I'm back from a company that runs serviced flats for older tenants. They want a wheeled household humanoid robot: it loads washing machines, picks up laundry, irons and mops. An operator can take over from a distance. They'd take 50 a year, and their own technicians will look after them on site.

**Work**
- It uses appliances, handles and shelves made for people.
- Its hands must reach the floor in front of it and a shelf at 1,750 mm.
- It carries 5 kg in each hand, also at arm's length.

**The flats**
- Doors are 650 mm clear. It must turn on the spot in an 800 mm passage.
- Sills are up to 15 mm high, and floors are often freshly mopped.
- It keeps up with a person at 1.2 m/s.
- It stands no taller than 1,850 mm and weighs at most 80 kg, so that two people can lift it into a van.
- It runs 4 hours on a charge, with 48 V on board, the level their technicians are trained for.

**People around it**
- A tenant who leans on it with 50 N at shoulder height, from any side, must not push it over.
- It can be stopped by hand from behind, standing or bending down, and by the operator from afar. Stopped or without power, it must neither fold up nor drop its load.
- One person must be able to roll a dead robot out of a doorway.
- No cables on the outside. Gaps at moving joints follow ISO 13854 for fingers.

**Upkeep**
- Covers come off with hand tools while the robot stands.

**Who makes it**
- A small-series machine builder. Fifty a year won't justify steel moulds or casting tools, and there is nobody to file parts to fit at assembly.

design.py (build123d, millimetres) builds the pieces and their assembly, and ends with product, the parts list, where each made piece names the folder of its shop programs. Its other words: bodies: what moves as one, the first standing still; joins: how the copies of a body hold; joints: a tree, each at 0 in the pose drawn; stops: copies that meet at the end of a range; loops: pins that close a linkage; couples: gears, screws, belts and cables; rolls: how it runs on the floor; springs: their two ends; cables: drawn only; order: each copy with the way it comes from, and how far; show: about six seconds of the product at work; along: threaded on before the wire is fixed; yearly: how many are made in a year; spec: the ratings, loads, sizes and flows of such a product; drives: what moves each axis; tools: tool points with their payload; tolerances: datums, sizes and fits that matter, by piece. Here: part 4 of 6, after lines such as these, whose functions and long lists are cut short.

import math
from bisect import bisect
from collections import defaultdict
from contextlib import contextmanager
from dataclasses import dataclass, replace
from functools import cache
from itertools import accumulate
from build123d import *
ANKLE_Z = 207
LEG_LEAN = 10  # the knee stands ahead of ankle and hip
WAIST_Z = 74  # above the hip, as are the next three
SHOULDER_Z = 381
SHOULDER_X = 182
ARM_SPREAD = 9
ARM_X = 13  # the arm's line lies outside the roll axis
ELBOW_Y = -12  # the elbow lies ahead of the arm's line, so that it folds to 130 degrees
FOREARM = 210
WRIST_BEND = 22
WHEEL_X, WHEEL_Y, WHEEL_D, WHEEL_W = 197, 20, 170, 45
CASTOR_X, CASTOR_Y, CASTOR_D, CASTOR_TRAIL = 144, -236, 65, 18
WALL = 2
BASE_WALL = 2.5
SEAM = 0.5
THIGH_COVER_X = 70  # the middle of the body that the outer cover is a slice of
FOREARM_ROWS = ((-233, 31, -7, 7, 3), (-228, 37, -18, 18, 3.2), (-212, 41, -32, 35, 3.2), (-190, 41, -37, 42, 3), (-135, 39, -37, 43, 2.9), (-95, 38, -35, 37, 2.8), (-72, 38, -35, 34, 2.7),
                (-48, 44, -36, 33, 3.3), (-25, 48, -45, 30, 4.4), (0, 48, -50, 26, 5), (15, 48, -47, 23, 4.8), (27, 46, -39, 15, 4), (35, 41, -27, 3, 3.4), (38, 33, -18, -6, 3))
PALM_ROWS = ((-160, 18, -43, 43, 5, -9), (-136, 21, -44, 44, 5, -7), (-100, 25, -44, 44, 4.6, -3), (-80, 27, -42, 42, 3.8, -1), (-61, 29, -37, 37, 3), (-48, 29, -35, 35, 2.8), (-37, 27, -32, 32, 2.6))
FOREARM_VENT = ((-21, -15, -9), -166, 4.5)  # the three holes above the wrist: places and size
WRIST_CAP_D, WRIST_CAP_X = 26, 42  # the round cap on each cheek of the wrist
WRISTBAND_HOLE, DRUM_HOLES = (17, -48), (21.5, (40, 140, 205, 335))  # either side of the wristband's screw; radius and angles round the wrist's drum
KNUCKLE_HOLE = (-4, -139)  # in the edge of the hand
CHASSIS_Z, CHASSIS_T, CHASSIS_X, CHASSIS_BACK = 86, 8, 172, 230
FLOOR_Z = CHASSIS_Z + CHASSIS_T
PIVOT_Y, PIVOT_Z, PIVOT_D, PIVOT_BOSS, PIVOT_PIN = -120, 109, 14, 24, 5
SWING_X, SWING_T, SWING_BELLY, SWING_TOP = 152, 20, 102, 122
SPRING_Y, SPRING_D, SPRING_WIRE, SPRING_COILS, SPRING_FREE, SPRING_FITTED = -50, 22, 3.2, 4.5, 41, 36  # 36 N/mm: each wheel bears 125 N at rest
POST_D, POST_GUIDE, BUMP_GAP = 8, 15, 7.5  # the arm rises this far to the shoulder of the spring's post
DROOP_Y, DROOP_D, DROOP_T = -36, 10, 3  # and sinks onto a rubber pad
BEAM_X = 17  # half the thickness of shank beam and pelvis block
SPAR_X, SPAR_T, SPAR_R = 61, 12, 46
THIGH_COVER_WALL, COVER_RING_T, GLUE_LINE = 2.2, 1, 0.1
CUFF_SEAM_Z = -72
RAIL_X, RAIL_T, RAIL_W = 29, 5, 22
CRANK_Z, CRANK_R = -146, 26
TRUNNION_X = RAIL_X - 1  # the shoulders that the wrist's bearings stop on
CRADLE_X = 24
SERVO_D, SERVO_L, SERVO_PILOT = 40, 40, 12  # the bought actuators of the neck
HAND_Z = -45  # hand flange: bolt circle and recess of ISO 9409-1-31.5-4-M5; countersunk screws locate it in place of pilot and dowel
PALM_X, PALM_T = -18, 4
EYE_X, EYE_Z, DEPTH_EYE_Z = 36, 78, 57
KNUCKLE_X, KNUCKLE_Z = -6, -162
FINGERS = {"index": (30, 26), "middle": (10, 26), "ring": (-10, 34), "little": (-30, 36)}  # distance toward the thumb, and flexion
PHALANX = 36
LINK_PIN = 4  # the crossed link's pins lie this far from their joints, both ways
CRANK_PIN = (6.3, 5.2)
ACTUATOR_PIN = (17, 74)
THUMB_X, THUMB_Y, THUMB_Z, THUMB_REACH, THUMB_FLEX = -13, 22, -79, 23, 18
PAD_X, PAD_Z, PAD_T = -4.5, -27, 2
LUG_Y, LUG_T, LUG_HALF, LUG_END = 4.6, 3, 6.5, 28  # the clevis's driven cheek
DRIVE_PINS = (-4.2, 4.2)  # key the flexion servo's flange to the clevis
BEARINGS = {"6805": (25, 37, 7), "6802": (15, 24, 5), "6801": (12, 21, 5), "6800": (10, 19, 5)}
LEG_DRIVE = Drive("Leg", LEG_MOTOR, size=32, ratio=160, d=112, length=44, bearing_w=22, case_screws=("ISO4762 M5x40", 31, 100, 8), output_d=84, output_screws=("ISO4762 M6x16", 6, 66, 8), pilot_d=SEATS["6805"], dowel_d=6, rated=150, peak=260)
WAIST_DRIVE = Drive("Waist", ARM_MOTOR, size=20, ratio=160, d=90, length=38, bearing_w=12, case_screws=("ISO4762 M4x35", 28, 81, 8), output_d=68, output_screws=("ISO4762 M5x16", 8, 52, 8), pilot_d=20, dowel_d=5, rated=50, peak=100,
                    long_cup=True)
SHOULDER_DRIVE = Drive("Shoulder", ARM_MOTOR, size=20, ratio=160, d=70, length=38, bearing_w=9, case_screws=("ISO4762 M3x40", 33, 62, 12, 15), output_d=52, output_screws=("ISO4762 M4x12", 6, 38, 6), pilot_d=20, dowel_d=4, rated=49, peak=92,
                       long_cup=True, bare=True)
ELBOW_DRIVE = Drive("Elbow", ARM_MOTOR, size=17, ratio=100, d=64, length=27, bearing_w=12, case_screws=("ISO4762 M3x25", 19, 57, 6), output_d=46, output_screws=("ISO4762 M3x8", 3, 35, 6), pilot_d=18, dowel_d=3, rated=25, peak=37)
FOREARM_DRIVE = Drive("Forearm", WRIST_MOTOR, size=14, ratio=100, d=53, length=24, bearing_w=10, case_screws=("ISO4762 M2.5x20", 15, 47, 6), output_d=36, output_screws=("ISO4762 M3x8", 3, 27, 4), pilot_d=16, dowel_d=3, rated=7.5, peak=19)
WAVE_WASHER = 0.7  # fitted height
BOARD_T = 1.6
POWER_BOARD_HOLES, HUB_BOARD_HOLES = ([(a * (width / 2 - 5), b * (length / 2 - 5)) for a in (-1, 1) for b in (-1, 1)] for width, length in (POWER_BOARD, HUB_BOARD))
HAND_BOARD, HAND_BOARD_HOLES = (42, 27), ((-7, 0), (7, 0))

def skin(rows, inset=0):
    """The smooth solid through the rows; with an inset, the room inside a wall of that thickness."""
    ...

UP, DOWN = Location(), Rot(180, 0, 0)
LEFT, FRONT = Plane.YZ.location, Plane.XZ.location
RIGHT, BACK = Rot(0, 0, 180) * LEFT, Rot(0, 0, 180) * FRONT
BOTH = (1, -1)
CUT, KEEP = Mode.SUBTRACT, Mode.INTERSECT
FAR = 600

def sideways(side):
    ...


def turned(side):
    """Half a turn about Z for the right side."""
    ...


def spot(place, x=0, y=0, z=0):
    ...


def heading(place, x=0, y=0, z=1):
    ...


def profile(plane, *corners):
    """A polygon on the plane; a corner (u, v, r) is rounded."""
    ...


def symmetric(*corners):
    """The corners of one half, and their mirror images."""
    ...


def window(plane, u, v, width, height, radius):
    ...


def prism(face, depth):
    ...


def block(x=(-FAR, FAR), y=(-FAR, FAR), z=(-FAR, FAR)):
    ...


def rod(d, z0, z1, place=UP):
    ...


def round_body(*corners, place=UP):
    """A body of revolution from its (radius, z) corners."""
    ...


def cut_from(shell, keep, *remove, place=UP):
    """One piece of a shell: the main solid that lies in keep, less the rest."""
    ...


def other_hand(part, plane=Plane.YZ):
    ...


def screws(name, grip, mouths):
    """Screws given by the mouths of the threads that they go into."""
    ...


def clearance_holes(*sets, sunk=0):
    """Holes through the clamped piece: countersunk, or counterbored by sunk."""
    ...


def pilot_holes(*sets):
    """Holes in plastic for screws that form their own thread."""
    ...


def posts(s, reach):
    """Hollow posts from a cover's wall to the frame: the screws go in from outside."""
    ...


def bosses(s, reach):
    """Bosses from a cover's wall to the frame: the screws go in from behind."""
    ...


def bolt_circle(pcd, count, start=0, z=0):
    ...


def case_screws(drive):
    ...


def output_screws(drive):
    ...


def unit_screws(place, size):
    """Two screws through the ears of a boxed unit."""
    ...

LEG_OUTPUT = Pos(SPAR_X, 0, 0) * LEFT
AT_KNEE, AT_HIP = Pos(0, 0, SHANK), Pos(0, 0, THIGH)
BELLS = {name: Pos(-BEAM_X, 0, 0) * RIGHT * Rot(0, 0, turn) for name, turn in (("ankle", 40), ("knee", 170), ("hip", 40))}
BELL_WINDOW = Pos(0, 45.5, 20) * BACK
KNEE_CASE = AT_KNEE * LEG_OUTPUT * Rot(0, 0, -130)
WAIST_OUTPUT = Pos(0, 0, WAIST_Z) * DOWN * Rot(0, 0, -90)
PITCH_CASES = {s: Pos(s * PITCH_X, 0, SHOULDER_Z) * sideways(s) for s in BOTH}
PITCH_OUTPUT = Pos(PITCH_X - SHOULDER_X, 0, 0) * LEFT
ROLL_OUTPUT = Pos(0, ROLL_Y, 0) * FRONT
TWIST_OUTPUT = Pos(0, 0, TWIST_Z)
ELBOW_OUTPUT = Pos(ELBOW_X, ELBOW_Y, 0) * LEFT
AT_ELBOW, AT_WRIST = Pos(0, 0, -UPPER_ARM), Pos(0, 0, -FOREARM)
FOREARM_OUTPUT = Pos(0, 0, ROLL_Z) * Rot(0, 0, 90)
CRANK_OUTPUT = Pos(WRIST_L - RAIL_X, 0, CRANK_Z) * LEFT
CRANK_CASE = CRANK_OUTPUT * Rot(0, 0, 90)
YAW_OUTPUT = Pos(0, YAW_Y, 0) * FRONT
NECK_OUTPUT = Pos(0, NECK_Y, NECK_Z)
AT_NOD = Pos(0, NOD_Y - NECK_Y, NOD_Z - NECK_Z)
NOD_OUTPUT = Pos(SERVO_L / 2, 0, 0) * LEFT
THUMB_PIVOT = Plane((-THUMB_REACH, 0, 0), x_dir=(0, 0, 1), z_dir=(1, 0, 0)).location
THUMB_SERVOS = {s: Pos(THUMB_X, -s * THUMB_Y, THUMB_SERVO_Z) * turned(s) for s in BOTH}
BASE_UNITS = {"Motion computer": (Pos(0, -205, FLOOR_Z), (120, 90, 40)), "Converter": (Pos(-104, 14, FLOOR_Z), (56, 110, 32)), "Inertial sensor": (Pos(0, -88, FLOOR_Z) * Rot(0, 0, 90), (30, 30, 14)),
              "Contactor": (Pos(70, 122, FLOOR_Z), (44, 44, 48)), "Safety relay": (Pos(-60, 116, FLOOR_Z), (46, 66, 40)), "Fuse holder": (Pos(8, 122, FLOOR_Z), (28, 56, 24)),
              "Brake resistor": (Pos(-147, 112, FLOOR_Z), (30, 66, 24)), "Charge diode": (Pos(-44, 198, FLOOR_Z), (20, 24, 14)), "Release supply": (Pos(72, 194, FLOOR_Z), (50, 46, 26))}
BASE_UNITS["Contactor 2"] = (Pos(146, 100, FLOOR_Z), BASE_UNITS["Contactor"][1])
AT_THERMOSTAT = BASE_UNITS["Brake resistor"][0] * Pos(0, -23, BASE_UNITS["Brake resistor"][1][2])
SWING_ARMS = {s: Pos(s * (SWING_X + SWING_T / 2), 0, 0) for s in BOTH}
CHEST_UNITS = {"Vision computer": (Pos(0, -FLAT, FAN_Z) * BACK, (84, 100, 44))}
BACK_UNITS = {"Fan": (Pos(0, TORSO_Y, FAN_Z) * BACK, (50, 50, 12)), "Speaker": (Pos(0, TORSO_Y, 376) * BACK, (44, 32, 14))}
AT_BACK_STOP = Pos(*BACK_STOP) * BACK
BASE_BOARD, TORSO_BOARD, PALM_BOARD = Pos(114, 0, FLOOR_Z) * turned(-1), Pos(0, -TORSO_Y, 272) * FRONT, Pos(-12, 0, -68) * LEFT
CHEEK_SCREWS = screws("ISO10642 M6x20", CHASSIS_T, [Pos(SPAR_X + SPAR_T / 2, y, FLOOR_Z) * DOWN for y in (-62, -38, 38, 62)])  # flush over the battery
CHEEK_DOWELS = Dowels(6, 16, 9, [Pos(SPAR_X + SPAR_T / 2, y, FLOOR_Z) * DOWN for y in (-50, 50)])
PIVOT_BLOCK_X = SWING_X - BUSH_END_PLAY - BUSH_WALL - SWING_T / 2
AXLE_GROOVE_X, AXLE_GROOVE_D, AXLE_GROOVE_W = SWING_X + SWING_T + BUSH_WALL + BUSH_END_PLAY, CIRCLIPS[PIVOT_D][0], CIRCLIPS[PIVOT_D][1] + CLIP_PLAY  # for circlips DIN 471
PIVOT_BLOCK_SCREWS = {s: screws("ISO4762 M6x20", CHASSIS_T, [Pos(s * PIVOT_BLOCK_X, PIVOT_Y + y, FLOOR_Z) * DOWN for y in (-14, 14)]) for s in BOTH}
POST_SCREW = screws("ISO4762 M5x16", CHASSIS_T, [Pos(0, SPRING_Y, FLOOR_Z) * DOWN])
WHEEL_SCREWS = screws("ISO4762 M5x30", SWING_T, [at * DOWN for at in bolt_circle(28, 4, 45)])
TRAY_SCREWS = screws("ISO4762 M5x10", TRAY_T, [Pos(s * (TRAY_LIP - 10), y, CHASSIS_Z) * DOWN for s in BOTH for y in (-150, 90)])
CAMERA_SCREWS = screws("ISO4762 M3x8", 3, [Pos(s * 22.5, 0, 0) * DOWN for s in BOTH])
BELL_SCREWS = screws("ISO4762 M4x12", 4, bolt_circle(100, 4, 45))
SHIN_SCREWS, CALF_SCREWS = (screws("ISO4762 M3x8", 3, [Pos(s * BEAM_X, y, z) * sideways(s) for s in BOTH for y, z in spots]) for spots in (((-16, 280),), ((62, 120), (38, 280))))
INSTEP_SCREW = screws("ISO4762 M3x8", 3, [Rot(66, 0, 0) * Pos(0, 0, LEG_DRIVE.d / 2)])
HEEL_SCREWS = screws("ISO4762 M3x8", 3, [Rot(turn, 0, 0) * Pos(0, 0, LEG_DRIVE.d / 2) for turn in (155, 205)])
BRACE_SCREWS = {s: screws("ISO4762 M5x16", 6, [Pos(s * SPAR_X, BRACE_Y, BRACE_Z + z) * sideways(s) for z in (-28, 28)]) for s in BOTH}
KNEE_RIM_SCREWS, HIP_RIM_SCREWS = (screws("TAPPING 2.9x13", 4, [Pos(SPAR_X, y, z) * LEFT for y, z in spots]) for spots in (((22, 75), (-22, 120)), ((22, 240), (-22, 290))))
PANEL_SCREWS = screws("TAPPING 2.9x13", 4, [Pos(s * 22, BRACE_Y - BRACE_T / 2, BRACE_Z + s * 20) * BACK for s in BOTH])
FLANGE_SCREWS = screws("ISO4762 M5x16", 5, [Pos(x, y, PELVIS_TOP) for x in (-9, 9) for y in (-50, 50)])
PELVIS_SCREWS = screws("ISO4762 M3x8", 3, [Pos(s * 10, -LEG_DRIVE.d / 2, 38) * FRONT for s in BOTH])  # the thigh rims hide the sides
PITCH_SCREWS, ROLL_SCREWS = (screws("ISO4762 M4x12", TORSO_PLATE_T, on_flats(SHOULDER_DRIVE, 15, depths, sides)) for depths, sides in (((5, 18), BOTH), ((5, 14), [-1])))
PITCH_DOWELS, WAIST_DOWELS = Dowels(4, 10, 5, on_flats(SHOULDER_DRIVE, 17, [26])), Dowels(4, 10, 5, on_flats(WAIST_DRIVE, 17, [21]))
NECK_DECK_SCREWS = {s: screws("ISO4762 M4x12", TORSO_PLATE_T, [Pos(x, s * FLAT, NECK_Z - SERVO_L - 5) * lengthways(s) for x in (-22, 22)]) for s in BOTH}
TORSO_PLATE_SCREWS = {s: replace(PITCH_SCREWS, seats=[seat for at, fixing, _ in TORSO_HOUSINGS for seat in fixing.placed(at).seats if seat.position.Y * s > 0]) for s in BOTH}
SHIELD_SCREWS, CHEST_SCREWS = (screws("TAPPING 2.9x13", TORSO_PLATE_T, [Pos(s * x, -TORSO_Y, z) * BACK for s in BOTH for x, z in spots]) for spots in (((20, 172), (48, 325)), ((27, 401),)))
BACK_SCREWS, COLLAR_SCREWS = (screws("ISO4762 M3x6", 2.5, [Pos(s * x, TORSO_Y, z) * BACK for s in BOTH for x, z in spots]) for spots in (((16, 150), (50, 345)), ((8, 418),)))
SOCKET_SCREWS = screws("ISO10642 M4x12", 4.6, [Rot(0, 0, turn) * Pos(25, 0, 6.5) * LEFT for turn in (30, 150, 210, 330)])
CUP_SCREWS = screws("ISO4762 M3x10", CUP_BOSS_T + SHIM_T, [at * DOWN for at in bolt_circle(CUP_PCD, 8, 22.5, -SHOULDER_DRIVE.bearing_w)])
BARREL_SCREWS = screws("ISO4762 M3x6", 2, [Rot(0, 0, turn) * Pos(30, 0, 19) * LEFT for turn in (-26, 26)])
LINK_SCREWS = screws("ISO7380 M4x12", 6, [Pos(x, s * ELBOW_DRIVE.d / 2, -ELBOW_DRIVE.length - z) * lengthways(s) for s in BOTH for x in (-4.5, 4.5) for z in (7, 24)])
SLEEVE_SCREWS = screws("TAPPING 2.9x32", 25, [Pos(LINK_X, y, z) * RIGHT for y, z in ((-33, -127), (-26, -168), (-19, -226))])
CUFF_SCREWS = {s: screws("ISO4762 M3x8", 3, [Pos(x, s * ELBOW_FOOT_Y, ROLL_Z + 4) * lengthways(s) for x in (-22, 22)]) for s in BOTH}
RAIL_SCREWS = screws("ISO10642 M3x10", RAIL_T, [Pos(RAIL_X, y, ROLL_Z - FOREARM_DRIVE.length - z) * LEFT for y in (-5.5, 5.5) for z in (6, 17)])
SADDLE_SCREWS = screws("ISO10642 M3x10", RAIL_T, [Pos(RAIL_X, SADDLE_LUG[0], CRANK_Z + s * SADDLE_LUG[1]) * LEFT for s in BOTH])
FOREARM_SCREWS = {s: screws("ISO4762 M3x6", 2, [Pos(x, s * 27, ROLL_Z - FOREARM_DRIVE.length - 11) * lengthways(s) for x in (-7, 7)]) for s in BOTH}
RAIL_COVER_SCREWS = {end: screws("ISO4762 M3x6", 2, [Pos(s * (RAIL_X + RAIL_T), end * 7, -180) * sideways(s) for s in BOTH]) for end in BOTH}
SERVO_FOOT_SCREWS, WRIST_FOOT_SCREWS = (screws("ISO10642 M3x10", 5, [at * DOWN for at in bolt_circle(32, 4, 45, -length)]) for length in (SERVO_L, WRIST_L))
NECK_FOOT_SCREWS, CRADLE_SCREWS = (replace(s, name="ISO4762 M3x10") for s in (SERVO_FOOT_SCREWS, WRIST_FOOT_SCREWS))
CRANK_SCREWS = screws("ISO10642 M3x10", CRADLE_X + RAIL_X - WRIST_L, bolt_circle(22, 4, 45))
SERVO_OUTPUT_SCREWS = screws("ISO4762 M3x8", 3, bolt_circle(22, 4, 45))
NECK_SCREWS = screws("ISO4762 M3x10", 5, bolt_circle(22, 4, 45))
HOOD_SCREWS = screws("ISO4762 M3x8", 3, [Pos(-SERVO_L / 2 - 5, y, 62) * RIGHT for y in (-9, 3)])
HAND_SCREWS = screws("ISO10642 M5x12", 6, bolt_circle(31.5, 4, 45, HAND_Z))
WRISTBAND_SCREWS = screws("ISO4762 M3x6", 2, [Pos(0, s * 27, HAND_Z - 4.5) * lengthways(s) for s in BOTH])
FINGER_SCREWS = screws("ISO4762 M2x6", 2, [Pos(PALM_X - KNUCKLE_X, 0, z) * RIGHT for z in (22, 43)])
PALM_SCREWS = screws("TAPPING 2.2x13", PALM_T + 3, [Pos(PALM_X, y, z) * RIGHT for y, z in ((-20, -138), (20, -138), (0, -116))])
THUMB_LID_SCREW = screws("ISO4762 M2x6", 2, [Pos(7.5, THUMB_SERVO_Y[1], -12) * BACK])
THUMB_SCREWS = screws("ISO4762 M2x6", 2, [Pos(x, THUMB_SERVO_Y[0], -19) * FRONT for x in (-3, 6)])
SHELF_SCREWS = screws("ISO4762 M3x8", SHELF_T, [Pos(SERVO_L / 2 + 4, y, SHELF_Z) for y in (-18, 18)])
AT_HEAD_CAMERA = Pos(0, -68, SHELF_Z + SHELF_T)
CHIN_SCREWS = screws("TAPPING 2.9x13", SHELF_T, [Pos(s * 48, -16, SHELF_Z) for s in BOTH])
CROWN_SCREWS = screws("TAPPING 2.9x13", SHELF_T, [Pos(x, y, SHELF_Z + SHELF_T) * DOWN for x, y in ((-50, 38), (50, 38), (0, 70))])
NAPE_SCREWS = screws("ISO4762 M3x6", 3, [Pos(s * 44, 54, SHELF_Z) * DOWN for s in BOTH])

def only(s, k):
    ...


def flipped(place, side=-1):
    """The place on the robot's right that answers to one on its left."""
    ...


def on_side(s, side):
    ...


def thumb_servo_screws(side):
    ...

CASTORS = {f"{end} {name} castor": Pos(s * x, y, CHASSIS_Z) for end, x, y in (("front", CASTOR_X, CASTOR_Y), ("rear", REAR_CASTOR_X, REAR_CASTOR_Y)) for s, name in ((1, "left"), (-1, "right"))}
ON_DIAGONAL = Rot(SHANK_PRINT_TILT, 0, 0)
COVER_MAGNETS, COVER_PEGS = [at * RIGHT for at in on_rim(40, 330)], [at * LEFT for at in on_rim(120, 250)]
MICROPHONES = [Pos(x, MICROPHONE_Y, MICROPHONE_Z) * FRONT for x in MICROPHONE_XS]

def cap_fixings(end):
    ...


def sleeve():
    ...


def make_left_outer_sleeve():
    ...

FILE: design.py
@cache
def make_left_inner_sleeve():
    return cut_from(sleeve(), block((-FAR, -0.1)))


def make_right_outer_sleeve():
    return other_hand(make_left_outer_sleeve())


def make_right_inner_sleeve():
    return other_hand(make_left_inner_sleeve())


@cache
def forearm_shell():
    fixings = (*CUFF_SCREWS.values(), only(FOREARM_SCREWS[-1], 0), FOREARM_SCREWS[1], *RAIL_COVER_SCREWS.values())
    vents, level, size = FOREARM_VENT
    with BuildPart() as shell:
        add([skin(FOREARM_ROWS), round_body((0, -WRIST_CAP_X), (WRIST_CAP_D / 2, -WRIST_CAP_X, 0.8), (WRIST_CAP_D / 2, WRIST_CAP_X, 0.8), (0, WRIST_CAP_X), place=AT_WRIST * LEFT)])
        add(skin(FOREARM_ROWS, WALL).cut(*(post for s in fixings for post in posts(s, 45))), mode=CUT)
        extrude(profile(Plane.XZ.offset(-60), *symmetric((33, -38.5, 6), (33, 60))), 130, mode=CUT)  # between the elbow's cheeks
        extrude(profile(Plane.XZ.offset(20), *symmetric((33, -44.5, 14), (33, 0))), 40, mode=CUT)
        extrude(profile(Plane.XZ.offset(-60), *symmetric((RAIL_X + 0.5, 27 - FOREARM, 9), (RAIL_X + 0.5, -260))), 120, mode=CUT)  # between the wrist's cheeks
        clearance_holes(*fixings, sunk=45)
        extrude([window(Plane.XZ.offset(25), x, level, size, size, 1.5) for x in vents], 20, mode=CUT)
    return shell.part


def make_front_cuff():
    return cut_from(forearm_shell(), block(y=(-FAR, ELBOW_Y - 0.1), z=(CUFF_SEAM_Z + SEAM, FAR)))


def make_rear_cuff():
    return cut_from(forearm_shell(), block(y=(ELBOW_Y + 0.1, FAR), z=(CUFF_SEAM_Z + SEAM, FAR)))


@cache
def make_left_front_forearm():
    return cut_from(forearm_shell(), block(y=(-FAR, 0), z=(-FAR, CUFF_SEAM_Z)))


def make_right_front_forearm():
    return other_hand(make_left_front_forearm())


def make_rear_forearm():
    return cut_from(forearm_shell(), block(y=(0, FAR), z=(-FAR, CUFF_SEAM_Z)))


# ---------------------------------------------------------------- hand covers
WRISTBAND_Z = -57


@cache
def palm_shell():
    def dent(grow):
        """The fully bent thumb lies in here"""
        return prism(window(Plane.YZ.offset(PALM_X - PALM_T - 1.6 + grow), -THUMB_Y, THUMB_Z - 28, 28 + 2 * grow, 42 + 2 * grow, 6 + grow), -12)
    outer = replace(PALM_SCREWS, grip=PALM_SCREWS.grip - PALM_T)
    with BuildPart() as shell:
        add(skin(PALM_ROWS))
        add(skin(PALM_ROWS, WALL).cut(*posts(WRISTBAND_SCREWS, 20), *posts(outer, 20), *bosses(PALM_SCREWS, 50), dent(1.3)), mode=CUT)
        add(dent(0), mode=CUT)
        extrude(profile(Plane.XZ.offset(-60), (-40, KNUCKLE_Z + 12), (-10, KNUCKLE_Z + 12, 10), (20, KNUCKLE_Z + 2), (20, -200), (-40, -200)), 120, mode=CUT)
        extrude(window(Plane.XZ.offset(6.5), -25, THUMB_Z - 2, 53, 40, 12), 50, mode=CUT)  # the thumb swings through here
        add(rod(4, 38, 50, Pos(KNUCKLE_HOLE[0], 0, KNUCKLE_HOLE[1]) * FRONT), mode=CUT)
        add([rod(4.5, -50, 50, Pos(s * WRISTBAND_HOLE[0], 0, WRISTBAND_HOLE[1]) * FRONT) for s in BOTH], mode=CUT)
        clearance_holes(WRISTBAND_SCREWS, outer, sunk=20)
        pilot_holes(PALM_SCREWS)
    return shell.part


def palm_zone(grow):
    zone = prism(profile(Plane.XZ.offset(-60), (-50, WRISTBAND_Z + grow - SEAM), (2 + grow, WRISTBAND_Z + grow - SEAM, 12), (4 + grow, -85, 30), (-12 + grow, -125, 60), (-15 + grow, -170), (-50, -170)), 120)
    return zone.cut(block((PALM_X - 1, FAR), (-26, 26), (-145, -110)))


def make_wristband():
    """The front half; turned round, it is the rear half too. Both are notched for the wrist strap, so that they fit either hand."""
    return cut_from(palm_shell(), block(y=(-FAR, -SEAM / 2), z=(WRISTBAND_Z, HAND_Z + 4)), block((-13.5, 13.5), z=(HAND_Z - 0.2, FAR)))


@cache
def make_left_palm_cover():
    return cut_from(palm_shell(), palm_zone(0))


@cache
def make_left_hand_cover():
    return cut_from(palm_shell(), block(z=(-FAR, WRISTBAND_Z - SEAM)), palm_zone(SEAM))


def make_right_palm_cover():
    return other_hand(make_left_palm_cover(), Plane.XZ)


def make_right_hand_cover():
    return other_hand(make_left_hand_cover(), Plane.XZ)


# ---------------------------------------------------------------- putting it together
PLACES, BODIES, FASTENERS, DRIVE_BOARDS = defaultdict(list), {"base": []}, {}, {}
JOINS, JOINTS, LOOPS, COUPLES, DRIVES, STOPS, SPRINGS, TOOLS, CABLES, ORDER = ([] for _ in range(10))
BENCHES = [ORDER]
ABOVE, BELOW, AHEAD, BEHIND, ACROSS = Vector(0, 0, 1), Vector(0, 0, -1), Vector(0, -1, 0), Vector(0, 1, 0), Vector(1, 0, 0)
SIDES = {1: "left", -1: "right"}
SCREW_KINDS = {"ISO4762": "Cap screw", "ISO10642": "Countersunk screw", "ISO7380": "Button screw", "TAPPING": "Tapping screw"}

AT_ANKLE = Pos(0, 0, ANKLE_Z)
IN_SHANK = AT_ANKLE * Rot(LEG_LEAN, 0, 0)
IN_THIGH = IN_SHANK * AT_KNEE * Rot(-2 * LEG_LEAN, 0, 0)
IN_TORSO = IN_THIGH * AT_HIP * Rot(LEG_LEAN, 0, 0)
IN_NECK = IN_TORSO * NECK_OUTPUT
IN_HEAD = IN_NECK * AT_NOD


def copy_of(piece, body, place):
    PLACES[piece].append(place)
    name = f"{piece}-{len(PLACES[piece])}"
    BODIES.setdefault(body, []).append(name)
    return name


def step(names, way, travel=None):
    """Without a travel, the way is a path of several moves."""
    BENCHES[-1].append({"put": names, "from": way, "travel": travel} if travel else {"put": names, "path": way})
    return names


def put(piece, body, place, way, travel=150, join=None):
    """One copy in one step; join is the copy that it is joined to, and how."""
    name, = step([copy_of(piece, body, place)], way, travel)
    if join:
        JOINS.append([name, *join])
    return name


def put_unit(parts, place, way, travel=150):
    """The parts of one bought unit, each on its body."""
    return step([copy_of(piece, body, place) for piece, body in parts], way, travel)


def fasten(s, body, place=UP):
    piece, ways = f"{SCREW_KINDS[s.kind]} {s.name.split()[1]}", defaultdict(list)
    FASTENERS[piece] = {"bought": s.name}
    for seat in s.placed(place).seats:
        ways[tuple(round(v, 6) for v in heading(seat))].append(copy_of(piece, body, seat))
    for way, names in ways.items():
        step(names, way, s.length + 15)


def fit_dowels(holder, body, place, s):
    for mouth in s.placed(place).mouths:
        put(f"Pin {s.d}x{s.length}", body, mouth * Pos(0, 0, -s.depth), heading(mouth), 30, (holder, "press"))


@contextmanager
def bench(name, way, travel=None):
    """What is built aside first, and then goes in as one."""
    BENCHES.append([])
    yield
    group = {"group": name, "steps": BENCHES.pop()}
    BENCHES[-1].append(group)
    step([f"@{name}"], way, travel)


def hinge(name, on, moves, at, axis, limits=None, pose=0):
    """Limits count from the upright pose with hanging arms and straight fingers."""
    JOINTS.append({"name": name, "type": "hinge", "on": on, "moves": moves, "at": at, "axis": axis, **({"range": [v - pose for v in limits]} if limits else {})})


def fit_bearing(name, place, way, inner_body, outer_body, join):
    inner, _ = put_unit([(f"Bearing {name} inner ring", inner_body), (f"Bearing {name} outer ring", outer_body)], place, way, 60)
    JOINS.append([inner, *join])


def fit_board(piece, body, place, holes, height):
    """A board on standoffs; place is the face that they stand on."""
    feet = [place * Pos(*hole) for hole in holes]
    step([copy_of(f"Standoff {height}", body, foot) for foot in feet], heading(place), 40)
    put(piece, body, place * Pos(0, 0, height), heading(place), 60)
    fasten(screws("ISO4762 M2.5x6", BOARD_T, [foot * Pos(0, 0, height) for foot in feet]), body)


def fit_gear_unit(drive, case, output, case_body, output_body):
    parts = (("circular spline", case_body, case), ("bearing ring", case_body, case), ("output", output_body, output), ("flexspline", output_body, output))
    return step([copy_of(f"{drive.name} reducer {part}", body, place) for part, body, place in parts], heading(case), 60)[2:]


def fit_bare_gear(drive, case, output, case_body, output_body):
    reducer, back = f"{drive.name} reducer", -heading(case)
    with bench(f"{output_body} gear", -back, 60):
        _, flange = step([copy_of(f"{reducer} bearing ring", case_body, case), copy_of(f"{reducer} output", output_body, output)], back, 60)
        put("Friction shim", output_body, output, back, 40)
        put("Gear case", case_body, case, back, 40)
        _, cup = step([copy_of(f"{reducer} circular spline", case_body, case), copy_of(f"{reducer} flexspline", output_body, output)], back, 60)
        fasten(CUP_SCREWS, output_body, output)
    return flange, cup


def fit_drive(drive, housing, case, output, case_body, output_body, speed):
    """Builds the drive of the last hinge into its housing."""
    m, joint = drive.motor, JOINTS[-1]
    name, rotor, face, front = joint["name"], joint["name"] + " rotor", case * Pos(0, 0, -drive.length), heading(case)
    width = BEARINGS[m.bearing][2]
    stator = put(f"{m.name} motor stator", case_body, face, front, 60, (housing, "glue"))
    put(f"{m.name} wave washer", case_body, face * Pos(0, 0, 1 - m.length), front, 60)
    with bench(rotor, front, 80):  # both bearings are pressed on by their inner rings
        shaft = put(f"{m.name} rotor shaft", rotor, face, front)
        magnets = put(f"{m.name} motor rotor", rotor, face, front, 60, (shaft, "glue"))
        for z, way in ((1 + WAVE_WASHER - m.length, -front), (-width, front)):
            fit_bearing(m.bearing, face * Pos(0, 0, z), way, rotor, case_body, (shaft, "press"))
    shield = put(f"{m.name} end shield", case_body, face, front, 60)
    put(f"{m.name} lip seal", case_body, face, front, 40, (shield, "press"))
    generator = put(f"{drive.name} reducer wave generator", rotor, case, front, 40, (shaft, "glue"))  # the flat drives it; shoulder and circlip take its thrust
    put(f"{m.name} circlip", rotor, face * Pos(0, 0, m.groove_z) * Rot(0, 0, 90), front, 30)
    flange, cup = fit_bare_gear(drive, case, output, case_body, output_body) if drive.bare else fit_gear_unit(drive, case, output, case_body, output_body)
    fasten(case_screws(drive), case_body, case)
    put_unit([(f"{m.name} brake", case_body), (f"{m.name} brake disc", rotor)], face, -front, 40)
    # Low-strength retaining compound holds the rings, so that they pull off for work on the brake or the reducer.
    put(f"{m.name} motor encoder ring", rotor, face, -front, 30, (shaft, "glue"))
    tube = put(drive.tube, output_body, case, -front, 120, (flange, "glue"))
    put(f"{m.name} output encoder ring", output_body, face, -front, 30, (tube, "glue"))
    fit_board(f"{m.name} drive board", case_body, face * Pos(0, 0, m.standoff - m.board) * DOWN, [tuple(at.position) for at in bolt_circle(2 * m.post_r, 3, 270)], m.standoff)
    hinge(rotor, case_body, rotor, case.position, joint["axis"])
    COUPLES.append({"follows": rotor, "drive": name, "ratio": drive.ratio * (1 if joint["moves"] == case_body else -1), "between": [generator, cup], "unit": True})
    DRIVES.append({"joint": name, "by": [stator, magnets], "rated": drive.rated, "peak": drive.peak, "speed": speed, "brake": True})
    DRIVE_BOARDS[name] = (m, case_body, face * Pos(0, 0, -m.board) * DOWN)
    wire_drive(m, case_body, face)


def fit_servo(kind, joint, case, output, case_body, output_body, foot_screws=SERVO_FOOT_SCREWS):
    parts = step([copy_of(f"{kind} actuator", case_body, case), copy_of(f"{kind} actuator output", output_body, output)], heading(case), 70)
    fasten(foot_screws, case_body, case)
    rated, peak, speed = {"Wrist": (7, 11, 180), "Neck": (2, 5, 120)}[kind]
    DRIVES.append({"joint": joint, "by": parts, "rated": rated, "peak": peak, "speed": speed, "brake": kind == "Wrist"})


def fit_units(units, body, place):
    for name, (at, size) in units.items():
        put(name.removesuffix(" 2"), body, place * at, heading(place * at), 80)
        fasten(unit_screws(at, size), body, place)


def fit_in_panel(piece, body, place, d):
    fitting = put(piece, body, place, heading(place), 70)
    put(f"Panel nut M{d}", body, place * Pos(0, 0, -BASE_WALL) * DOWN, -heading(place), 50)
    return fitting


def swing_angle(y, z, face):
    """How far the swing arm turns until its face, level at that height as drawn, meets an edge at y and z."""
    return math.degrees(math.atan2(z - PIVOT_Z, y - PIVOT_Y) - math.asin((face - PIVOT_Z) / math.hypot(y - PIVOT_Y, z - PIVOT_Z)))


def fit_castor(name, at):
    axle = at * Pos(0, CASTOR_TRAIL, CASTOR_D / 2 - CHASSIS_Z) * LEFT
    step([copy_of("Castor stem", "base", at), copy_of("Castor body", name, at), copy_of("Castor wheels", f"{name} wheels", axle)], BELOW, 40)
    put("Castor lock nut", "base", at * Pos(0, 0, CHASSIS_T), ABOVE, 30)
    hinge(name, "base", name, at.position, ABOVE)
    hinge(f"{name} wheels", name, f"{name} wheels", axle.position, ACROSS)


def build_chassis():
    chassis, pivot = put("Chassis", "base", UP, ABOVE), Pos(0, PIVOT_Y, PIVOT_Z)
    droop = swing_angle(DROOP_Y + 0.42 * DROOP_D, FLOOR_Z + DROOP_T, SWING_BELLY)
    bump = swing_angle(SPRING_Y + POST_GUIDE / 2, SWING_TOP + BUMP_GAP, SWING_TOP)
    for castor in CASTORS.items():
        fit_castor(*castor)
    with bench("swing axle", ABOVE, 60):
        shaft = put("Swing axle", "base", pivot * LEFT, ABOVE)
        for s in BOTH:
            lug = put("Pivot block", "base", pivot * turned(s) * pivot.inverse(), s * ACROSS, 80)
            pin = put(f"Pin {PIVOT_PIN}x{PIVOT_BOSS}", "base", pivot * Pos(s * PIVOT_BLOCK_X, 0, -PIVOT_BOSS / 2), ABOVE, 40, (lug, "press"))
            JOINS.append([pin, shaft, "press"])
    for s in BOTH:
        fasten(PIVOT_BLOCK_SCREWS[s], "base")
    for s, side in SIDES.items():
        wheel, middle, axle = f"{side} wheel", SWING_ARMS[s], Pos(s * (SWING_X + SWING_T), WHEEL_Y, WHEEL_D / 2) * sideways(s)
        swing, seat = f"{side} swing arm", middle * Pos(0, SPRING_Y, SWING_TOP)
        hinge(swing, "base", swing, (middle * pivot).position, ACROSS, (droop, bump))
        hinge(wheel, swing, wheel, axle.position, ACROSS)
        pad = put("Droop pad", "base", middle * Pos(0, DROOP_Y, FLOOR_Z) * DOWN, ABOVE, 20, (chassis, "glue"))
        with bench(swing, s * ACROSS, 160):
            arm = put("Swing arm", swing, middle, ABOVE)
            for face in BOTH:
                put("Pivot bush", swing, middle * pivot * Pos(face * SWING_T / 2, 0, 0) * sideways(face), face * ACROSS, 40, (arm, "press"))
            motor = put_unit([("Hub motor stator", swing), ("Hub motor wheel", wheel)], axle, s * ACROSS)
            fasten(WHEEL_SCREWS, swing, axle)
        put("Arm circlip", "base", pivot * Pos(s * AXLE_GROOVE_X, 0, 0) * sideways(s), s * ACROSS, 30)
        SPRINGS.append({"copy": put("Wheel spring", "base", seat, ABOVE, 60), "from": [swing, seat.position], "to": ["base", spot(seat, z=SPRING_FITTED)]})
        post = put("Spring post", "base", middle * Pos(0, SPRING_Y, FLOOR_Z), ABOVE, 100)
        fasten(POST_SCREW, "base", middle)
        STOPS.extend({"joint": swing, "at": at, "between": [arm, other]} for at, other in ((droop, pad), (bump, post)))
        DRIVES.append({"joint": wheel, "by": motor, "rated": 8, "peak": 25, "speed": 1020, "brake": True})
    fit_units(BASE_UNITS, "base", UP)
    put("Thermostat", "base", AT_THERMOSTAT, ABOVE, 30, ("Brake resistor-1", "glue"))  # with heat-conducting epoxy
    fit_board("Power board", "base", BASE_BOARD, POWER_BOARD_HOLES, 7)


def fit_bell(body, place, outer_body):
    bell = put("Drive bell", body, place, heading(place), 60)
    fasten(BELL_SCREWS, body, place)
    put("Cable bush 13x3", body, place * BELL_WINDOW, heading(place * BELL_WINDOW), 20, (bell, "glue"))
    fit_bearing("6805", place * Pos(0, 0, SPAR_X - BEAM_X), heading(place), body, outer_body, (bell, "press"))

def build_leg():
    with bench("shank", ABOVE, 200):
        beam = put("Shank beam", "shank", IN_SHANK, ABOVE)
        hinge("ankle", "base", "shank", AT_ANKLE.position, ACROSS, (0, 80), LEG_LEAN)
        fit_drive(LEG_DRIVE, beam, IN_SHANK * LEG_OUTPUT, AT_ANKLE * LEG_OUTPUT, "shank", "base", 60)
        hinge("knee", "shank", "thigh", IN_THIGH.position, -ACROSS, (0, 150), 2 * LEG_LEAN)
        fit_drive(LEG_DRIVE, beam, IN_SHANK * KNEE_CASE, IN_THIGH * LEG_OUTPUT, "shank", "thigh", 60)
        fit_bell("shank", IN_SHANK * BELLS["ankle"], "base")
        fit_bell("shank", IN_SHANK * AT_KNEE * BELLS["knee"], "thigh")
        put("Shin cover", "shank", IN_SHANK * ON_DIAGONAL.inverse(), heading(IN_SHANK, 0, -1, 0))
        put("Calf cover", "shank", IN_SHANK * ON_DIAGONAL.inverse(), heading(IN_SHANK, 0, 1, 0))
        put("Heel cover", "shank", IN_SHANK, -heading(IN_SHANK))
        for s in (SHIN_SCREWS, INSTEP_SCREW, CALF_SCREWS, HEEL_SCREWS):
            fasten(s, "shank", IN_SHANK)
        for s, side in SIDES.items():
            with bench(f"{side} ankle cheek", s * ACROSS, 150):
                fit_dowels(put("Ankle cheek", "base", AT_ANKLE * turned(s), ABOVE), "base", turned(s), CHEEK_DOWELS)
        fasten(output_screws(LEG_DRIVE), "base", AT_ANKLE * LEG_OUTPUT)
    for s in BOTH:
        fasten(CHEEK_SCREWS, "base", turned(s))
    put("Battery tray", "base", UP, BELOW, 100)
    fasten(TRAY_SCREWS, "base")

    def fit_thigh_plate(s):
        with bench(f"{SIDES[s]} thigh plate", s * ACROSS, 120):
            put("Thigh spar", "thigh", IN_THIGH * turned(s), ABOVE)
            for piece, fixing, seats in (("Knee rim", KNEE_RIM_SCREWS, COVER_MAGNETS[:2]), ("Hip rim", HIP_RIM_SCREWS, COVER_MAGNETS[2:])):
                rim = put(piece, "thigh", IN_THIGH * turned(s), -s * ACROSS)
                fasten(fixing, "thigh", IN_THIGH * turned(s))
                magnets[s] += [put("Cover magnet", "thigh", IN_THIGH * turned(s) * seat, s * ACROSS, 20, (rim, "glue")) for seat in seats]

    magnets = defaultdict(list)
    fit_thigh_plate(1)
    fasten(output_screws(LEG_DRIVE), "thigh", IN_THIGH * LEG_OUTPUT)
    with bench("brace", -ACROSS, 120):
        put("Thigh brace", "thigh", IN_THIGH, ABOVE)
        put("Thigh panel", "thigh", IN_THIGH, heading(IN_THIGH, 0, -1, 0))
        fasten(PANEL_SCREWS, "thigh", IN_THIGH)
    fasten(BRACE_SCREWS[1], "thigh", IN_THIGH)
    with bench("pelvis", -ACROSS, 150):
        pelvis = put("Pelvis block", "pelvis", IN_TORSO, ABOVE)
        hinge("hip", "thigh", "pelvis", IN_TORSO.position, ACROSS, (-20, 115), LEG_LEAN)
        fit_drive(LEG_DRIVE, pelvis, IN_TORSO * LEG_OUTPUT, IN_THIGH * AT_HIP * LEG_OUTPUT, "pelvis", "thigh", 60)
        fit_bell("pelvis", IN_TORSO * BELLS["hip"], "thigh")
        with bench("waist", ABOVE, 100):
            housing = put("Waist housing", "torso", IN_TORSO * WAIST_OUTPUT, ABOVE)
            fit_dowels(housing, "torso", IN_TORSO * WAIST_OUTPUT, WAIST_DOWELS)
            hinge("waist", "pelvis", "torso", spot(IN_TORSO, z=WAIST_Z), ABOVE, (-90, 90))
            fit_drive(WAIST_DRIVE, housing, IN_TORSO * WAIST_OUTPUT, IN_TORSO * WAIST_OUTPUT, "torso", "pelvis", 120)
            put("Waist flange", "pelvis", IN_TORSO, BELOW)
            fasten(output_screws(WAIST_DRIVE), "pelvis", IN_TORSO * WAIST_OUTPUT)
        fasten(FLANGE_SCREWS, "pelvis", IN_TORSO)
    fasten(output_screws(LEG_DRIVE), "thigh", IN_THIGH * AT_HIP * LEG_OUTPUT)
    fit_thigh_plate(-1)
    fasten(BRACE_SCREWS[-1], "thigh", IN_THIGH)
    for s in BOTH:
        put("Pelvis shell", "pelvis", IN_TORSO * turned(s), s * AHEAD)
        fasten(PELVIS_SCREWS, "pelvis", IN_TORSO * turned(s))
    for s, side in SIDES.items():
        with bench(f"{side} thigh cover", s * ACROSS, 80):
            keeper = put("Cover ring", "thigh", IN_THIGH * turned(s), ABOVE)
            put("Thigh cover", "thigh", IN_THIGH * turned(s) * Pos(THIGH_COVER_X + GLUE_LINE, 0, 0), s * ACROSS, 40, (keeper, "glue"))
        JOINS.extend([keeper, magnet, "magnet"] for magnet in magnets[s])


def shoulder_frame(s):
    return IN_TORSO * Pos(s * SHOULDER_X, 0, SHOULDER_Z) * Rot(0, 90 - 90 * s, 0)


def fork_frame(s):
    return IN_TORSO * flipped(Pos(SHOULDER_X, 0, SHOULDER_Z) * Rot(0, -ARM_SPREAD, 0), s)


def arm_frame(s):
    """From the twist joint to the wrist, both arms have the same pieces the same way round, except for the sleeves and the front forearm covers, which are mirrored."""
    return fork_frame(s) * Pos(s * ARM_X, 0, 0)


def hand_frame(s):
    return arm_frame(s) * AT_ELBOW * AT_WRIST * Rot(0, s * WRIST_BEND, 0)


def build_torso():
    put("Back plate", "torso", IN_TORSO, BEHIND)
    fit_units(BACK_UNITS, "torso", IN_TORSO)
    for s, side in SIDES.items():
        with bench(f"{side} shoulder pitch drive", AHEAD, 150):
            case, output = IN_TORSO * PITCH_CASES[s], shoulder_frame(s) * PITCH_OUTPUT
            housing = put("Torso housing", "torso", case, ABOVE)
            fit_dowels(housing, "torso", case, PITCH_DOWELS)
            hinge(f"{side} shoulder pitch", "torso", f"{side} shoulder", case.position, -ACROSS, (-60, 180))
            fit_drive(SHOULDER_DRIVE, housing, case, output, "torso", f"{side} shoulder", 150)
            put("Shoulder hub", f"{side} shoulder", output, s * ACROSS)
            fasten(output_screws(SHOULDER_DRIVE), f"{side} shoulder", output)
    fasten(TORSO_PLATE_SCREWS[1], "torso", IN_TORSO)
    hinge("neck yaw", "torso", "neck", IN_NECK.position, ABOVE, (-80, 80))
    with bench("neck deck", ABOVE, 100):
        put("Neck deck", "torso", IN_TORSO, ABOVE)
        fit_servo("Neck", "neck yaw", IN_NECK, IN_NECK, "torso", "neck", NECK_FOOT_SCREWS)
    fasten(NECK_DECK_SCREWS[1], "torso", IN_TORSO)
    with bench("chest plate", AHEAD, 150):
        put("Chest plate", "torso", IN_TORSO, ABOVE)
        fit_units(CHEST_UNITS, "torso", IN_TORSO)
    fasten(TORSO_PLATE_SCREWS[-1], "torso", IN_TORSO)
    fasten(NECK_DECK_SCREWS[-1], "torso", IN_TORSO)
    fit_board("Hub board", "torso", IN_TORSO * TORSO_BOARD, HUB_BOARD_HOLES, 7)


def close_torso():
    with bench("chest", AHEAD, 150):
        chest = put("Chest shell", "torso", IN_TORSO, ABOVE)
        put("Chest glass", "torso", IN_TORSO, AHEAD, 40, (chest, "glue"))
        for at in MICROPHONES:
            put("Microphone", "torso", IN_TORSO * at, BEHIND, 80, (chest, "glue"))
    fasten(CHEST_SCREWS, "torso", IN_TORSO)
    put("Chest shield", "torso", IN_TORSO, AHEAD)
    fasten(SHIELD_SCREWS, "torso", IN_TORSO)
    with bench("back", BEHIND, 150):
        back = put("Back shell", "torso", IN_TORSO, ABOVE)
        put("Waist band", "torso", IN_TORSO, BELOW, 40, (back, "glue"))
        fit_in_panel("Stop button", "torso", IN_TORSO * AT_BACK_STOP, 22)
    fasten(BACK_SCREWS, "torso", IN_TORSO)
    put("Collar", "torso", IN_TORSO, ABOVE)
    fasten(COLLAR_SCREWS, "torso", IN_TORSO)


def build_head():
    bracket = put("Neck bracket", "neck", IN_NECK, ABOVE)
    for size, at in (("9x3", IN_NECK * Pos(0, 0, 5)), ("9x5", IN_HEAD * Pos(-SERVO_L / 2 - 5, 0, 0) * RIGHT)):
        put(f"Cable bush {size}", "neck", at, heading(at), 20, (bracket, "glue"))
    fasten(NECK_SCREWS, "neck", IN_NECK)
    hinge("neck pitch", "neck", "head", IN_HEAD.position, ACROSS, (-25, 45))
    fit_servo("Neck", "neck pitch", IN_HEAD * NOD_OUTPUT, IN_HEAD * NOD_OUTPUT, "neck", "head")
    cheek = put("Head cheek", "head", IN_HEAD, ACROSS)
    fasten(SERVO_OUTPUT_SCREWS, "head", IN_HEAD * NOD_OUTPUT)
    put("Cable bush 9x5", "head", IN_HEAD * NOD_OUTPUT * Pos(0, 0, 8), ACROSS, 20, (cheek, "glue"))
    put("Neck hood", "neck", IN_NECK, BEHIND, 80)
    fasten(HOOD_SCREWS, "neck", IN_NECK)
    with bench("cameras", ABOVE, 100):
        put("Camera shelf", "head", IN_HEAD, ABOVE)
        step([copy_of("Head camera", "head", IN_HEAD * AT_HEAD_CAMERA), *(copy_of("Camera lens", "head", IN_HEAD * Pos(s * EYE_X, AT_HEAD_CAMERA.position.Y - 21, EYE_Z) * FRONT) for s in BOTH)], ABOVE, 60)
        fasten(CAMERA_SCREWS, "head", IN_HEAD * AT_HEAD_CAMERA)
    fasten(SHELF_SCREWS, "head", IN_HEAD)
    chin = put("Chin", "head", IN_HEAD, AHEAD)
    fasten(CHIN_SCREWS, "head", IN_HEAD)
    for piece, way, fixing in (("Crown", ABOVE, CROWN_SCREWS), ("Nape", BEHIND, NAPE_SCREWS)):
        put(piece, "head", IN_HEAD, way)
        fasten(fixing, "head", IN_HEAD)
    put("Visor", "head", IN_HEAD, heading(Rot(100, 0, 0)), join=(chin, "glue"))


def bearing_of(way):
    """The turn about Y that takes -Z to this direction."""
    return math.degrees(math.atan2(-way.X, -way.Z))


def curl(flexion):
    """The first bone, the link and the tip of a digit, in the frame of its knuckle."""
    bone, anchor, span = Rot(0, flexion, 0), Vector(-LINK_PIN, 0, LINK_PIN), Vector(2 * LINK_PIN, 0, -PHALANX)
    back, crank = anchor - spot(bone, z=-PHALANX), Vector(LINK_PIN, 0, LINK_PIN)
    opening = math.degrees(math.acos((back.length ** 2 + crank.length ** 2 - span.length ** 2) / (2 * back.length * crank.length)))
    end = Pos(spot(bone, z=-PHALANX)) * Rot(0, bearing_of(back) + opening - bearing_of(crank), 0)
    return bone, Pos(anchor) * Rot(0, bearing_of(spot(end, *crank) - anchor) - bearing_of(span), 0), end


def digit_joints(name, on, at, flexion, limit):
    _, link, end = (at * place for place in curl(flexion))
    axis = heading(at, 0, 1, 0)
    hinge(name, on, name, at.position, axis, (0, limit), flexion)
    hinge(f"{name} tip", name, f"{name} tip", end.position, axis)
    hinge(f"{name} link", on, f"{name} link", link.position, axis)
    LOOPS.append({"between": [f"{name} link", f"{name} tip"], "at": spot(end, LINK_PIN, 0, LINK_PIN), "axis": axis})


def fit_pin(size, body, place, y, holder, join="press"):
    put(f"Pin {size}", body, place * Pos(0, y, 0) * BACK, heading(place, 0, 1, 0), 30, (holder, join))


def fit_pad(body, end, bone):
    put("Finger pad", body, end * Pos(PAD_X, 0, PAD_Z) * RIGHT, heading(end, -1, 0, 0), 20, (bone, "glue"))


def build_finger(name, hand, at, flexion):
    bone, link, end = (at * place for place in curl(flexion))
    axis, back = heading(at, 0, 1, 0), heading(at, 1, 0, 0)
    anchor, crank = Vector(ACTUATOR_PIN[0], 0, ACTUATOR_PIN[1]), spot(Rot(0, flexion, 0), CRANK_PIN[0], 0, CRANK_PIN[1])
    case, eye = (at * Pos(p) * Rot(0, bearing_of(crank - anchor), 0) for p in (anchor, crank))
    with bench(name, back, 60):
        frame = put("Finger frame", hand, at, ABOVE)
        fit_pin("2x5", hand, link, -0.9, frame)
        put("Finger link", f"{name} link", link * Pos(0, 4.1, 0) * FRONT, axis, 20)
        with bench(f"{name} tip", -axis, 40):
            core = put("Fingertip core", f"{name} tip", end, ABOVE)
            fit_pin("2x5", f"{name} tip", end * Pos(LINK_PIN, 0, LINK_PIN), -0.9, core)
            fit_pad(f"{name} tip", end, put("Fingertip", f"{name} tip", end, -heading(end), 40, (core, "glue")))
        finger = put("Finger", name, bone, heading(bone * Rot(0, 75, 0)), 40)
        fit_pin("3x16", name, bone, -8, finger)
        fit_pin("3x16", name, end, -8, finger)
        actuator = step([copy_of("Finger actuator", f"{name} actuator", case), copy_of("Finger actuator rod", f"{name} rod", eye)], back, 40)
        fit_pin("2x16", name, eye, -8, finger)
        fit_pin("2x8", hand, case, -4, frame)
    digit_joints(name, hand, at, flexion, 90)
    hinge(f"{name} actuator", hand, f"{name} actuator", case.position, axis)
    JOINTS.append({"name": f"{name} rod", "type": "slide", "on": f"{name} actuator", "moves": f"{name} rod", "at": eye.position, "axis": -heading(case)})
    LOOPS.append({"between": [f"{name} rod", name], "at": eye.position, "axis": axis})
    DRIVES.append({"joint": name, "by": actuator, "rated": 0.8, "peak": 1.1, "speed": 150})


def build_thumb(name, hand, palm, at, s):
    root = at * Pos(THUMB_X, -s * THUMB_Y, THUMB_Z)
    pivot, swing = root * THUMB_PIVOT, f"{name} swing"
    bone, link, end = (pivot * place for place in curl(THUMB_FLEX))
    axis = heading(pivot, 0, 1, 0)
    with bench(name, heading(at, -1, 0, 0), 60):
        thumb = put("Thumb", name, bone, ABOVE)
        flexor = step([copy_of("Thumb servo", name, bone), copy_of("Thumb servo output", swing, pivot)], axis, 40)
        fasten(THUMB_SCREWS, name, bone)
        lug = put("Thumb lug", swing, pivot, heading(pivot), 40)
        put("Thumb knuckle", swing, root, heading(pivot), 40, (lug, "glue"))
        for z in DRIVE_PINS:
            fit_pin("2x5", swing, pivot * Pos(0, 0, z), LUG_Y + LUG_T - 5, lug)
        fit_pin("2x5", swing, link, 4.7, lug)
        with bench(f"{name} tip", axis, 40):
            tip = put("Thumb tip", f"{name} tip", end, ABOVE)
            fit_pin("2x14", f"{name} tip", end * Pos(LINK_PIN, 0, LINK_PIN), -4.3, tip, "glue")
            fit_pad(f"{name} tip", end, tip)
        put("Finger link", f"{name} link", link * Pos(0, 9.7, 0) * FRONT, axis, 20)
        put("Thumb lid", name, bone, axis, 30)
        fasten(THUMB_LID_SCREW, name, bone)
        fit_pin("3x24", name, end, -11.5, thumb)
        fit_pin("3x26", swing, pivot, -13, lug)
    put("Pin 3x16", hand, root * Pos(0, 0, HAND_Z - 16 - THUMB_Z), heading(at), 30, (palm, "press"))
    swinger = put_unit([("Thumb swing servo", hand), ("Thumb swing servo output", swing)], at * THUMB_SERVOS[s], -heading(at), 80)
    fasten(thumb_servo_screws(s), hand, at)
    hinge(swing, hand, swing, root.position, -s * heading(at), (0, 90), 90)
    digit_joints(name, swing, pivot, THUMB_FLEX, 90)
    # The swing only places the thumb: the grip acts in a plane through its axis. Its worm keeps it there. The flexion servo's worm gives 12 N at the pad, 18 at its peak, and keeps them with the power off.
    DRIVES.append({"joint": swing, "by": swinger, "rated": 0.3, "peak": 0.9, "speed": 150})
    DRIVES.append({"joint": name, "by": flexor, "rated": 1, "peak": 1.5, "speed": 90})


def build_hand(s):
    side, hand, at = SIDES[s], f"{SIDES[s]} hand", hand_frame(s) * turned(s)
    palm = put("Palm frame", hand, at, ABOVE)
    build_thumb(f"{side} thumb", hand, palm, at, s)
    fit_board("Hand board", hand, at * PALM_BOARD, HAND_BOARD_HOLES, 12)
    for finger, (y, flexion) in FINGERS.items():
        knuckle = at * Pos(KNUCKLE_X, -s * y, KNUCKLE_Z)
        build_finger(f"{side} {finger}", hand, knuckle, flexion)
        fasten(FINGER_SCREWS, hand, knuckle)
    put(f"{side.title()} hand cover", hand, at, heading(at, 1, 0, 0), 60)
    put(f"{side.title()} palm cover", hand, at, heading(at, -1, 0, 0), 16)
    fasten(PALM_SCREWS, hand, at)
    put("Wrist strap", hand, hand_frame(s), heading(at), 40)
    fasten(HAND_SCREWS, hand, at)
    for half in (at, at * turned(-1)):
        put("Wristband", hand, half, heading(half, 0, -1, 0), 40)
    fasten(WRISTBAND_SCREWS, hand, at)
    TOOLS.append({"on": palm, "at": spot(at, -45, 0, -120), "payload_kg": 5})


def build_wrist(s):
    side, at = SIDES[s], arm_frame(s) * AT_ELBOW
    forearm, cradle, crank, pushrod, across, wrist = f"{side} forearm", f"{side} wrist", f"{side} wrist crank", f"{side} wrist rod", heading(at, 1, 0, 0), at * AT_WRIST
    pins = [at * Pos(CRADLE_X, CRANK_R, z) * LEFT for z in (CRANK_Z, -FOREARM)]
    put("Forearm rail", forearm, at * turned(-1), -across)
    fasten(RAIL_SCREWS, forearm, at * turned(-1))
    fit_servo("Wrist", f"{side} wrist pitch", at * CRANK_CASE, at * CRANK_OUTPUT, forearm, crank, WRIST_FOOT_SCREWS)
    put("Wrist saddle", forearm, at, across, 80)
    fasten(on_side(SADDLE_SCREWS, -1), forearm, at)
    with bench(cradle, across, 80):
        holder = put("Wrist cradle", cradle, wrist, ABOVE)
        with bench(pushrod, across, 30):
            link = put("Wrist rod", pushrod, at * Pos(CRADLE_X + 0.1, CRANK_R, (CRANK_Z - FOREARM) / 2) * LEFT, ABOVE)
            for pin in pins:
                put("Rod bush", pushrod, pin * Pos(0, 0, 0.1), across, 20, (link, "press"))
            lever = put("Wrist crank", crank, at * CRANK_OUTPUT, -across, 30)
            put("Rod pin", crank, pins[0], across, 30, (lever, "press"))
        put("Rod pin", cradle, pins[1], across, 30, (holder, "press"))
        for end in BOTH:
            fit_bearing("6800", wrist * Pos(end * TRUNNION_X, 0, 0) * sideways(end), end * across, cradle, forearm, (holder, "glue"))
        fit_servo("Wrist", f"{side} wrist yaw", wrist * YAW_OUTPUT, hand_frame(s) * YAW_OUTPUT, cradle, f"{side} hand", CRADLE_SCREWS)
    fasten(CRANK_SCREWS, crank, at * CRANK_OUTPUT)
    put("Forearm rail", forearm, at, across)
    fasten(RAIL_SCREWS, forearm, at)
    fasten(SADDLE_SCREWS, forearm, at)
    hinge(f"{side} wrist pitch", forearm, cradle, wrist.position, -across, (-60, 60))
    hinge(crank, forearm, crank, spot(at, z=CRANK_Z), -across)
    hinge(pushrod, crank, pushrod, pins[0].position, -across)
    LOOPS.append({"between": [pushrod, cradle], "at": pins[1].position, "axis": across})
    hinge(f"{side} wrist yaw", cradle, f"{side} hand", wrist.position, s * BEHIND, (-40, 40), WRIST_BEND)


def build_shoulder(s):
    side, at = SIDES[s], shoulder_frame(s)
    shoulder = f"{side} shoulder"
    with bench(f"{side} shoulder roll drive", s * ACROSS, 100):
        housing = put("Roll housing", shoulder, at * ROLL_OUTPUT, ABOVE)
        hinge(f"{side} shoulder roll", shoulder, f"{side} shoulder fork", at.position, s * AHEAD, (-10, 150), ARM_SPREAD)
        fit_drive(SHOULDER_DRIVE, housing, at * ROLL_OUTPUT, fork_frame(s) * ROLL_OUTPUT, shoulder, f"{side} shoulder fork", 150)
        put("Shoulder socket", shoulder, at * PITCH_OUTPUT, -s * ACROSS)
        fasten(ROLL_SCREWS, shoulder, at * ROLL_OUTPUT)
    fasten(SOCKET_SCREWS, shoulder, at * PITCH_OUTPUT)
    for half, way in ((at, BEHIND), (at * DOWN, AHEAD)):
        put("Shoulder barrel", shoulder, half, way, 80)
        fasten(BARREL_SCREWS, shoulder, half * PITCH_OUTPUT)


def build_arm(s):
    side, top, at = SIDES[s], fork_frame(s), arm_frame(s)
    fork, upper, elbow, forearm = (f"{side} {link}" for link in ("shoulder fork", "upper arm", "elbow fork", "forearm"))
    low, across, handed = at * AT_ELBOW, heading(at, 1, 0, 0), side.title()
    with bench(upper, AHEAD, 150):
        link = put("Upper arm link", upper, at, ABOVE)
        hinge(f"{side} arm twist", fork, upper, spot(at * TWIST_OUTPUT), s * heading(at), (-120, 120))
        with bench(f"{side} arm twist drive", heading(at), 100):
            housing = put("Twist housing", upper, at * TWIST_OUTPUT, ABOVE)
            fit_drive(ELBOW_DRIVE, housing, at * TWIST_OUTPUT, at * TWIST_OUTPUT, upper, fork, 180)
        fasten(LINK_SCREWS, upper, at * TWIST_OUTPUT)
        hinge(f"{side} elbow", upper, elbow, spot(low, y=ELBOW_Y), -across, (0, 130))
        fit_drive(ELBOW_DRIVE, link, low * ELBOW_OUTPUT, low * ELBOW_OUTPUT, upper, elbow, 180)
        put(f"{handed} outer sleeve", upper, at, s * across, 60)
        put(f"{handed} inner sleeve", upper, at, -s * across, 60)
        fasten(on_side(SLEEVE_SCREWS, s), upper, at)
        put(f"{handed} shoulder fork", fork, top, heading(at))
        fasten(output_screws(ELBOW_DRIVE), fork, at * TWIST_OUTPUT)
    fasten(output_screws(SHOULDER_DRIVE), fork, top * ROLL_OUTPUT)
    with bench(forearm, across, 20):
        housing = put("Forearm housing", forearm, low * FOREARM_OUTPUT, ABOVE)
        hinge(f"{side} forearm twist", elbow, forearm, spot(low * FOREARM_OUTPUT), s * heading(at), (-150, 150))
        fit_drive(FOREARM_DRIVE, housing, low * FOREARM_OUTPUT, low * FOREARM_OUTPUT, forearm, elbow, 180)
        build_wrist(s)
        put("Elbow fork", elbow, low, heading(at))
        fasten(output_screws(FOREARM_DRIVE), elbow, low * FOREARM_OUTPUT)
    fasten(output_screws(ELBOW_DRIVE), elbow, low * ELBOW_OUTPUT)
    with bench(f"{side} hand", AHEAD, 100):
        build_hand(s)
    fasten(SERVO_OUTPUT_SCREWS, f"{side} hand", hand_frame(s) * YAW_OUTPUT)
    for end, name in ((-1, "front"), (1, "rear")):
        put(f"{handed} {name} shoulder cap", fork, top, end * BEHIND, 100)
        for fixing in cap_fixings(end):
            fasten(on_side(fixing, s), fork, top)
        put(f"{name.title()} cuff", elbow, low, end * BEHIND, 100)
        fasten(CUFF_SCREWS[end], elbow, low)
    for end, piece, fixing in ((1, "Rear forearm", FOREARM_SCREWS[1]), (-1, f"{handed} front forearm", on_side(only(FOREARM_SCREWS[-1], 0), s))):
        put(piece, forearm, low, end * BEHIND, 100)
        fasten(fixing, forearm, low)
        fasten(RAIL_COVER_SCREWS[end], forearm, low)
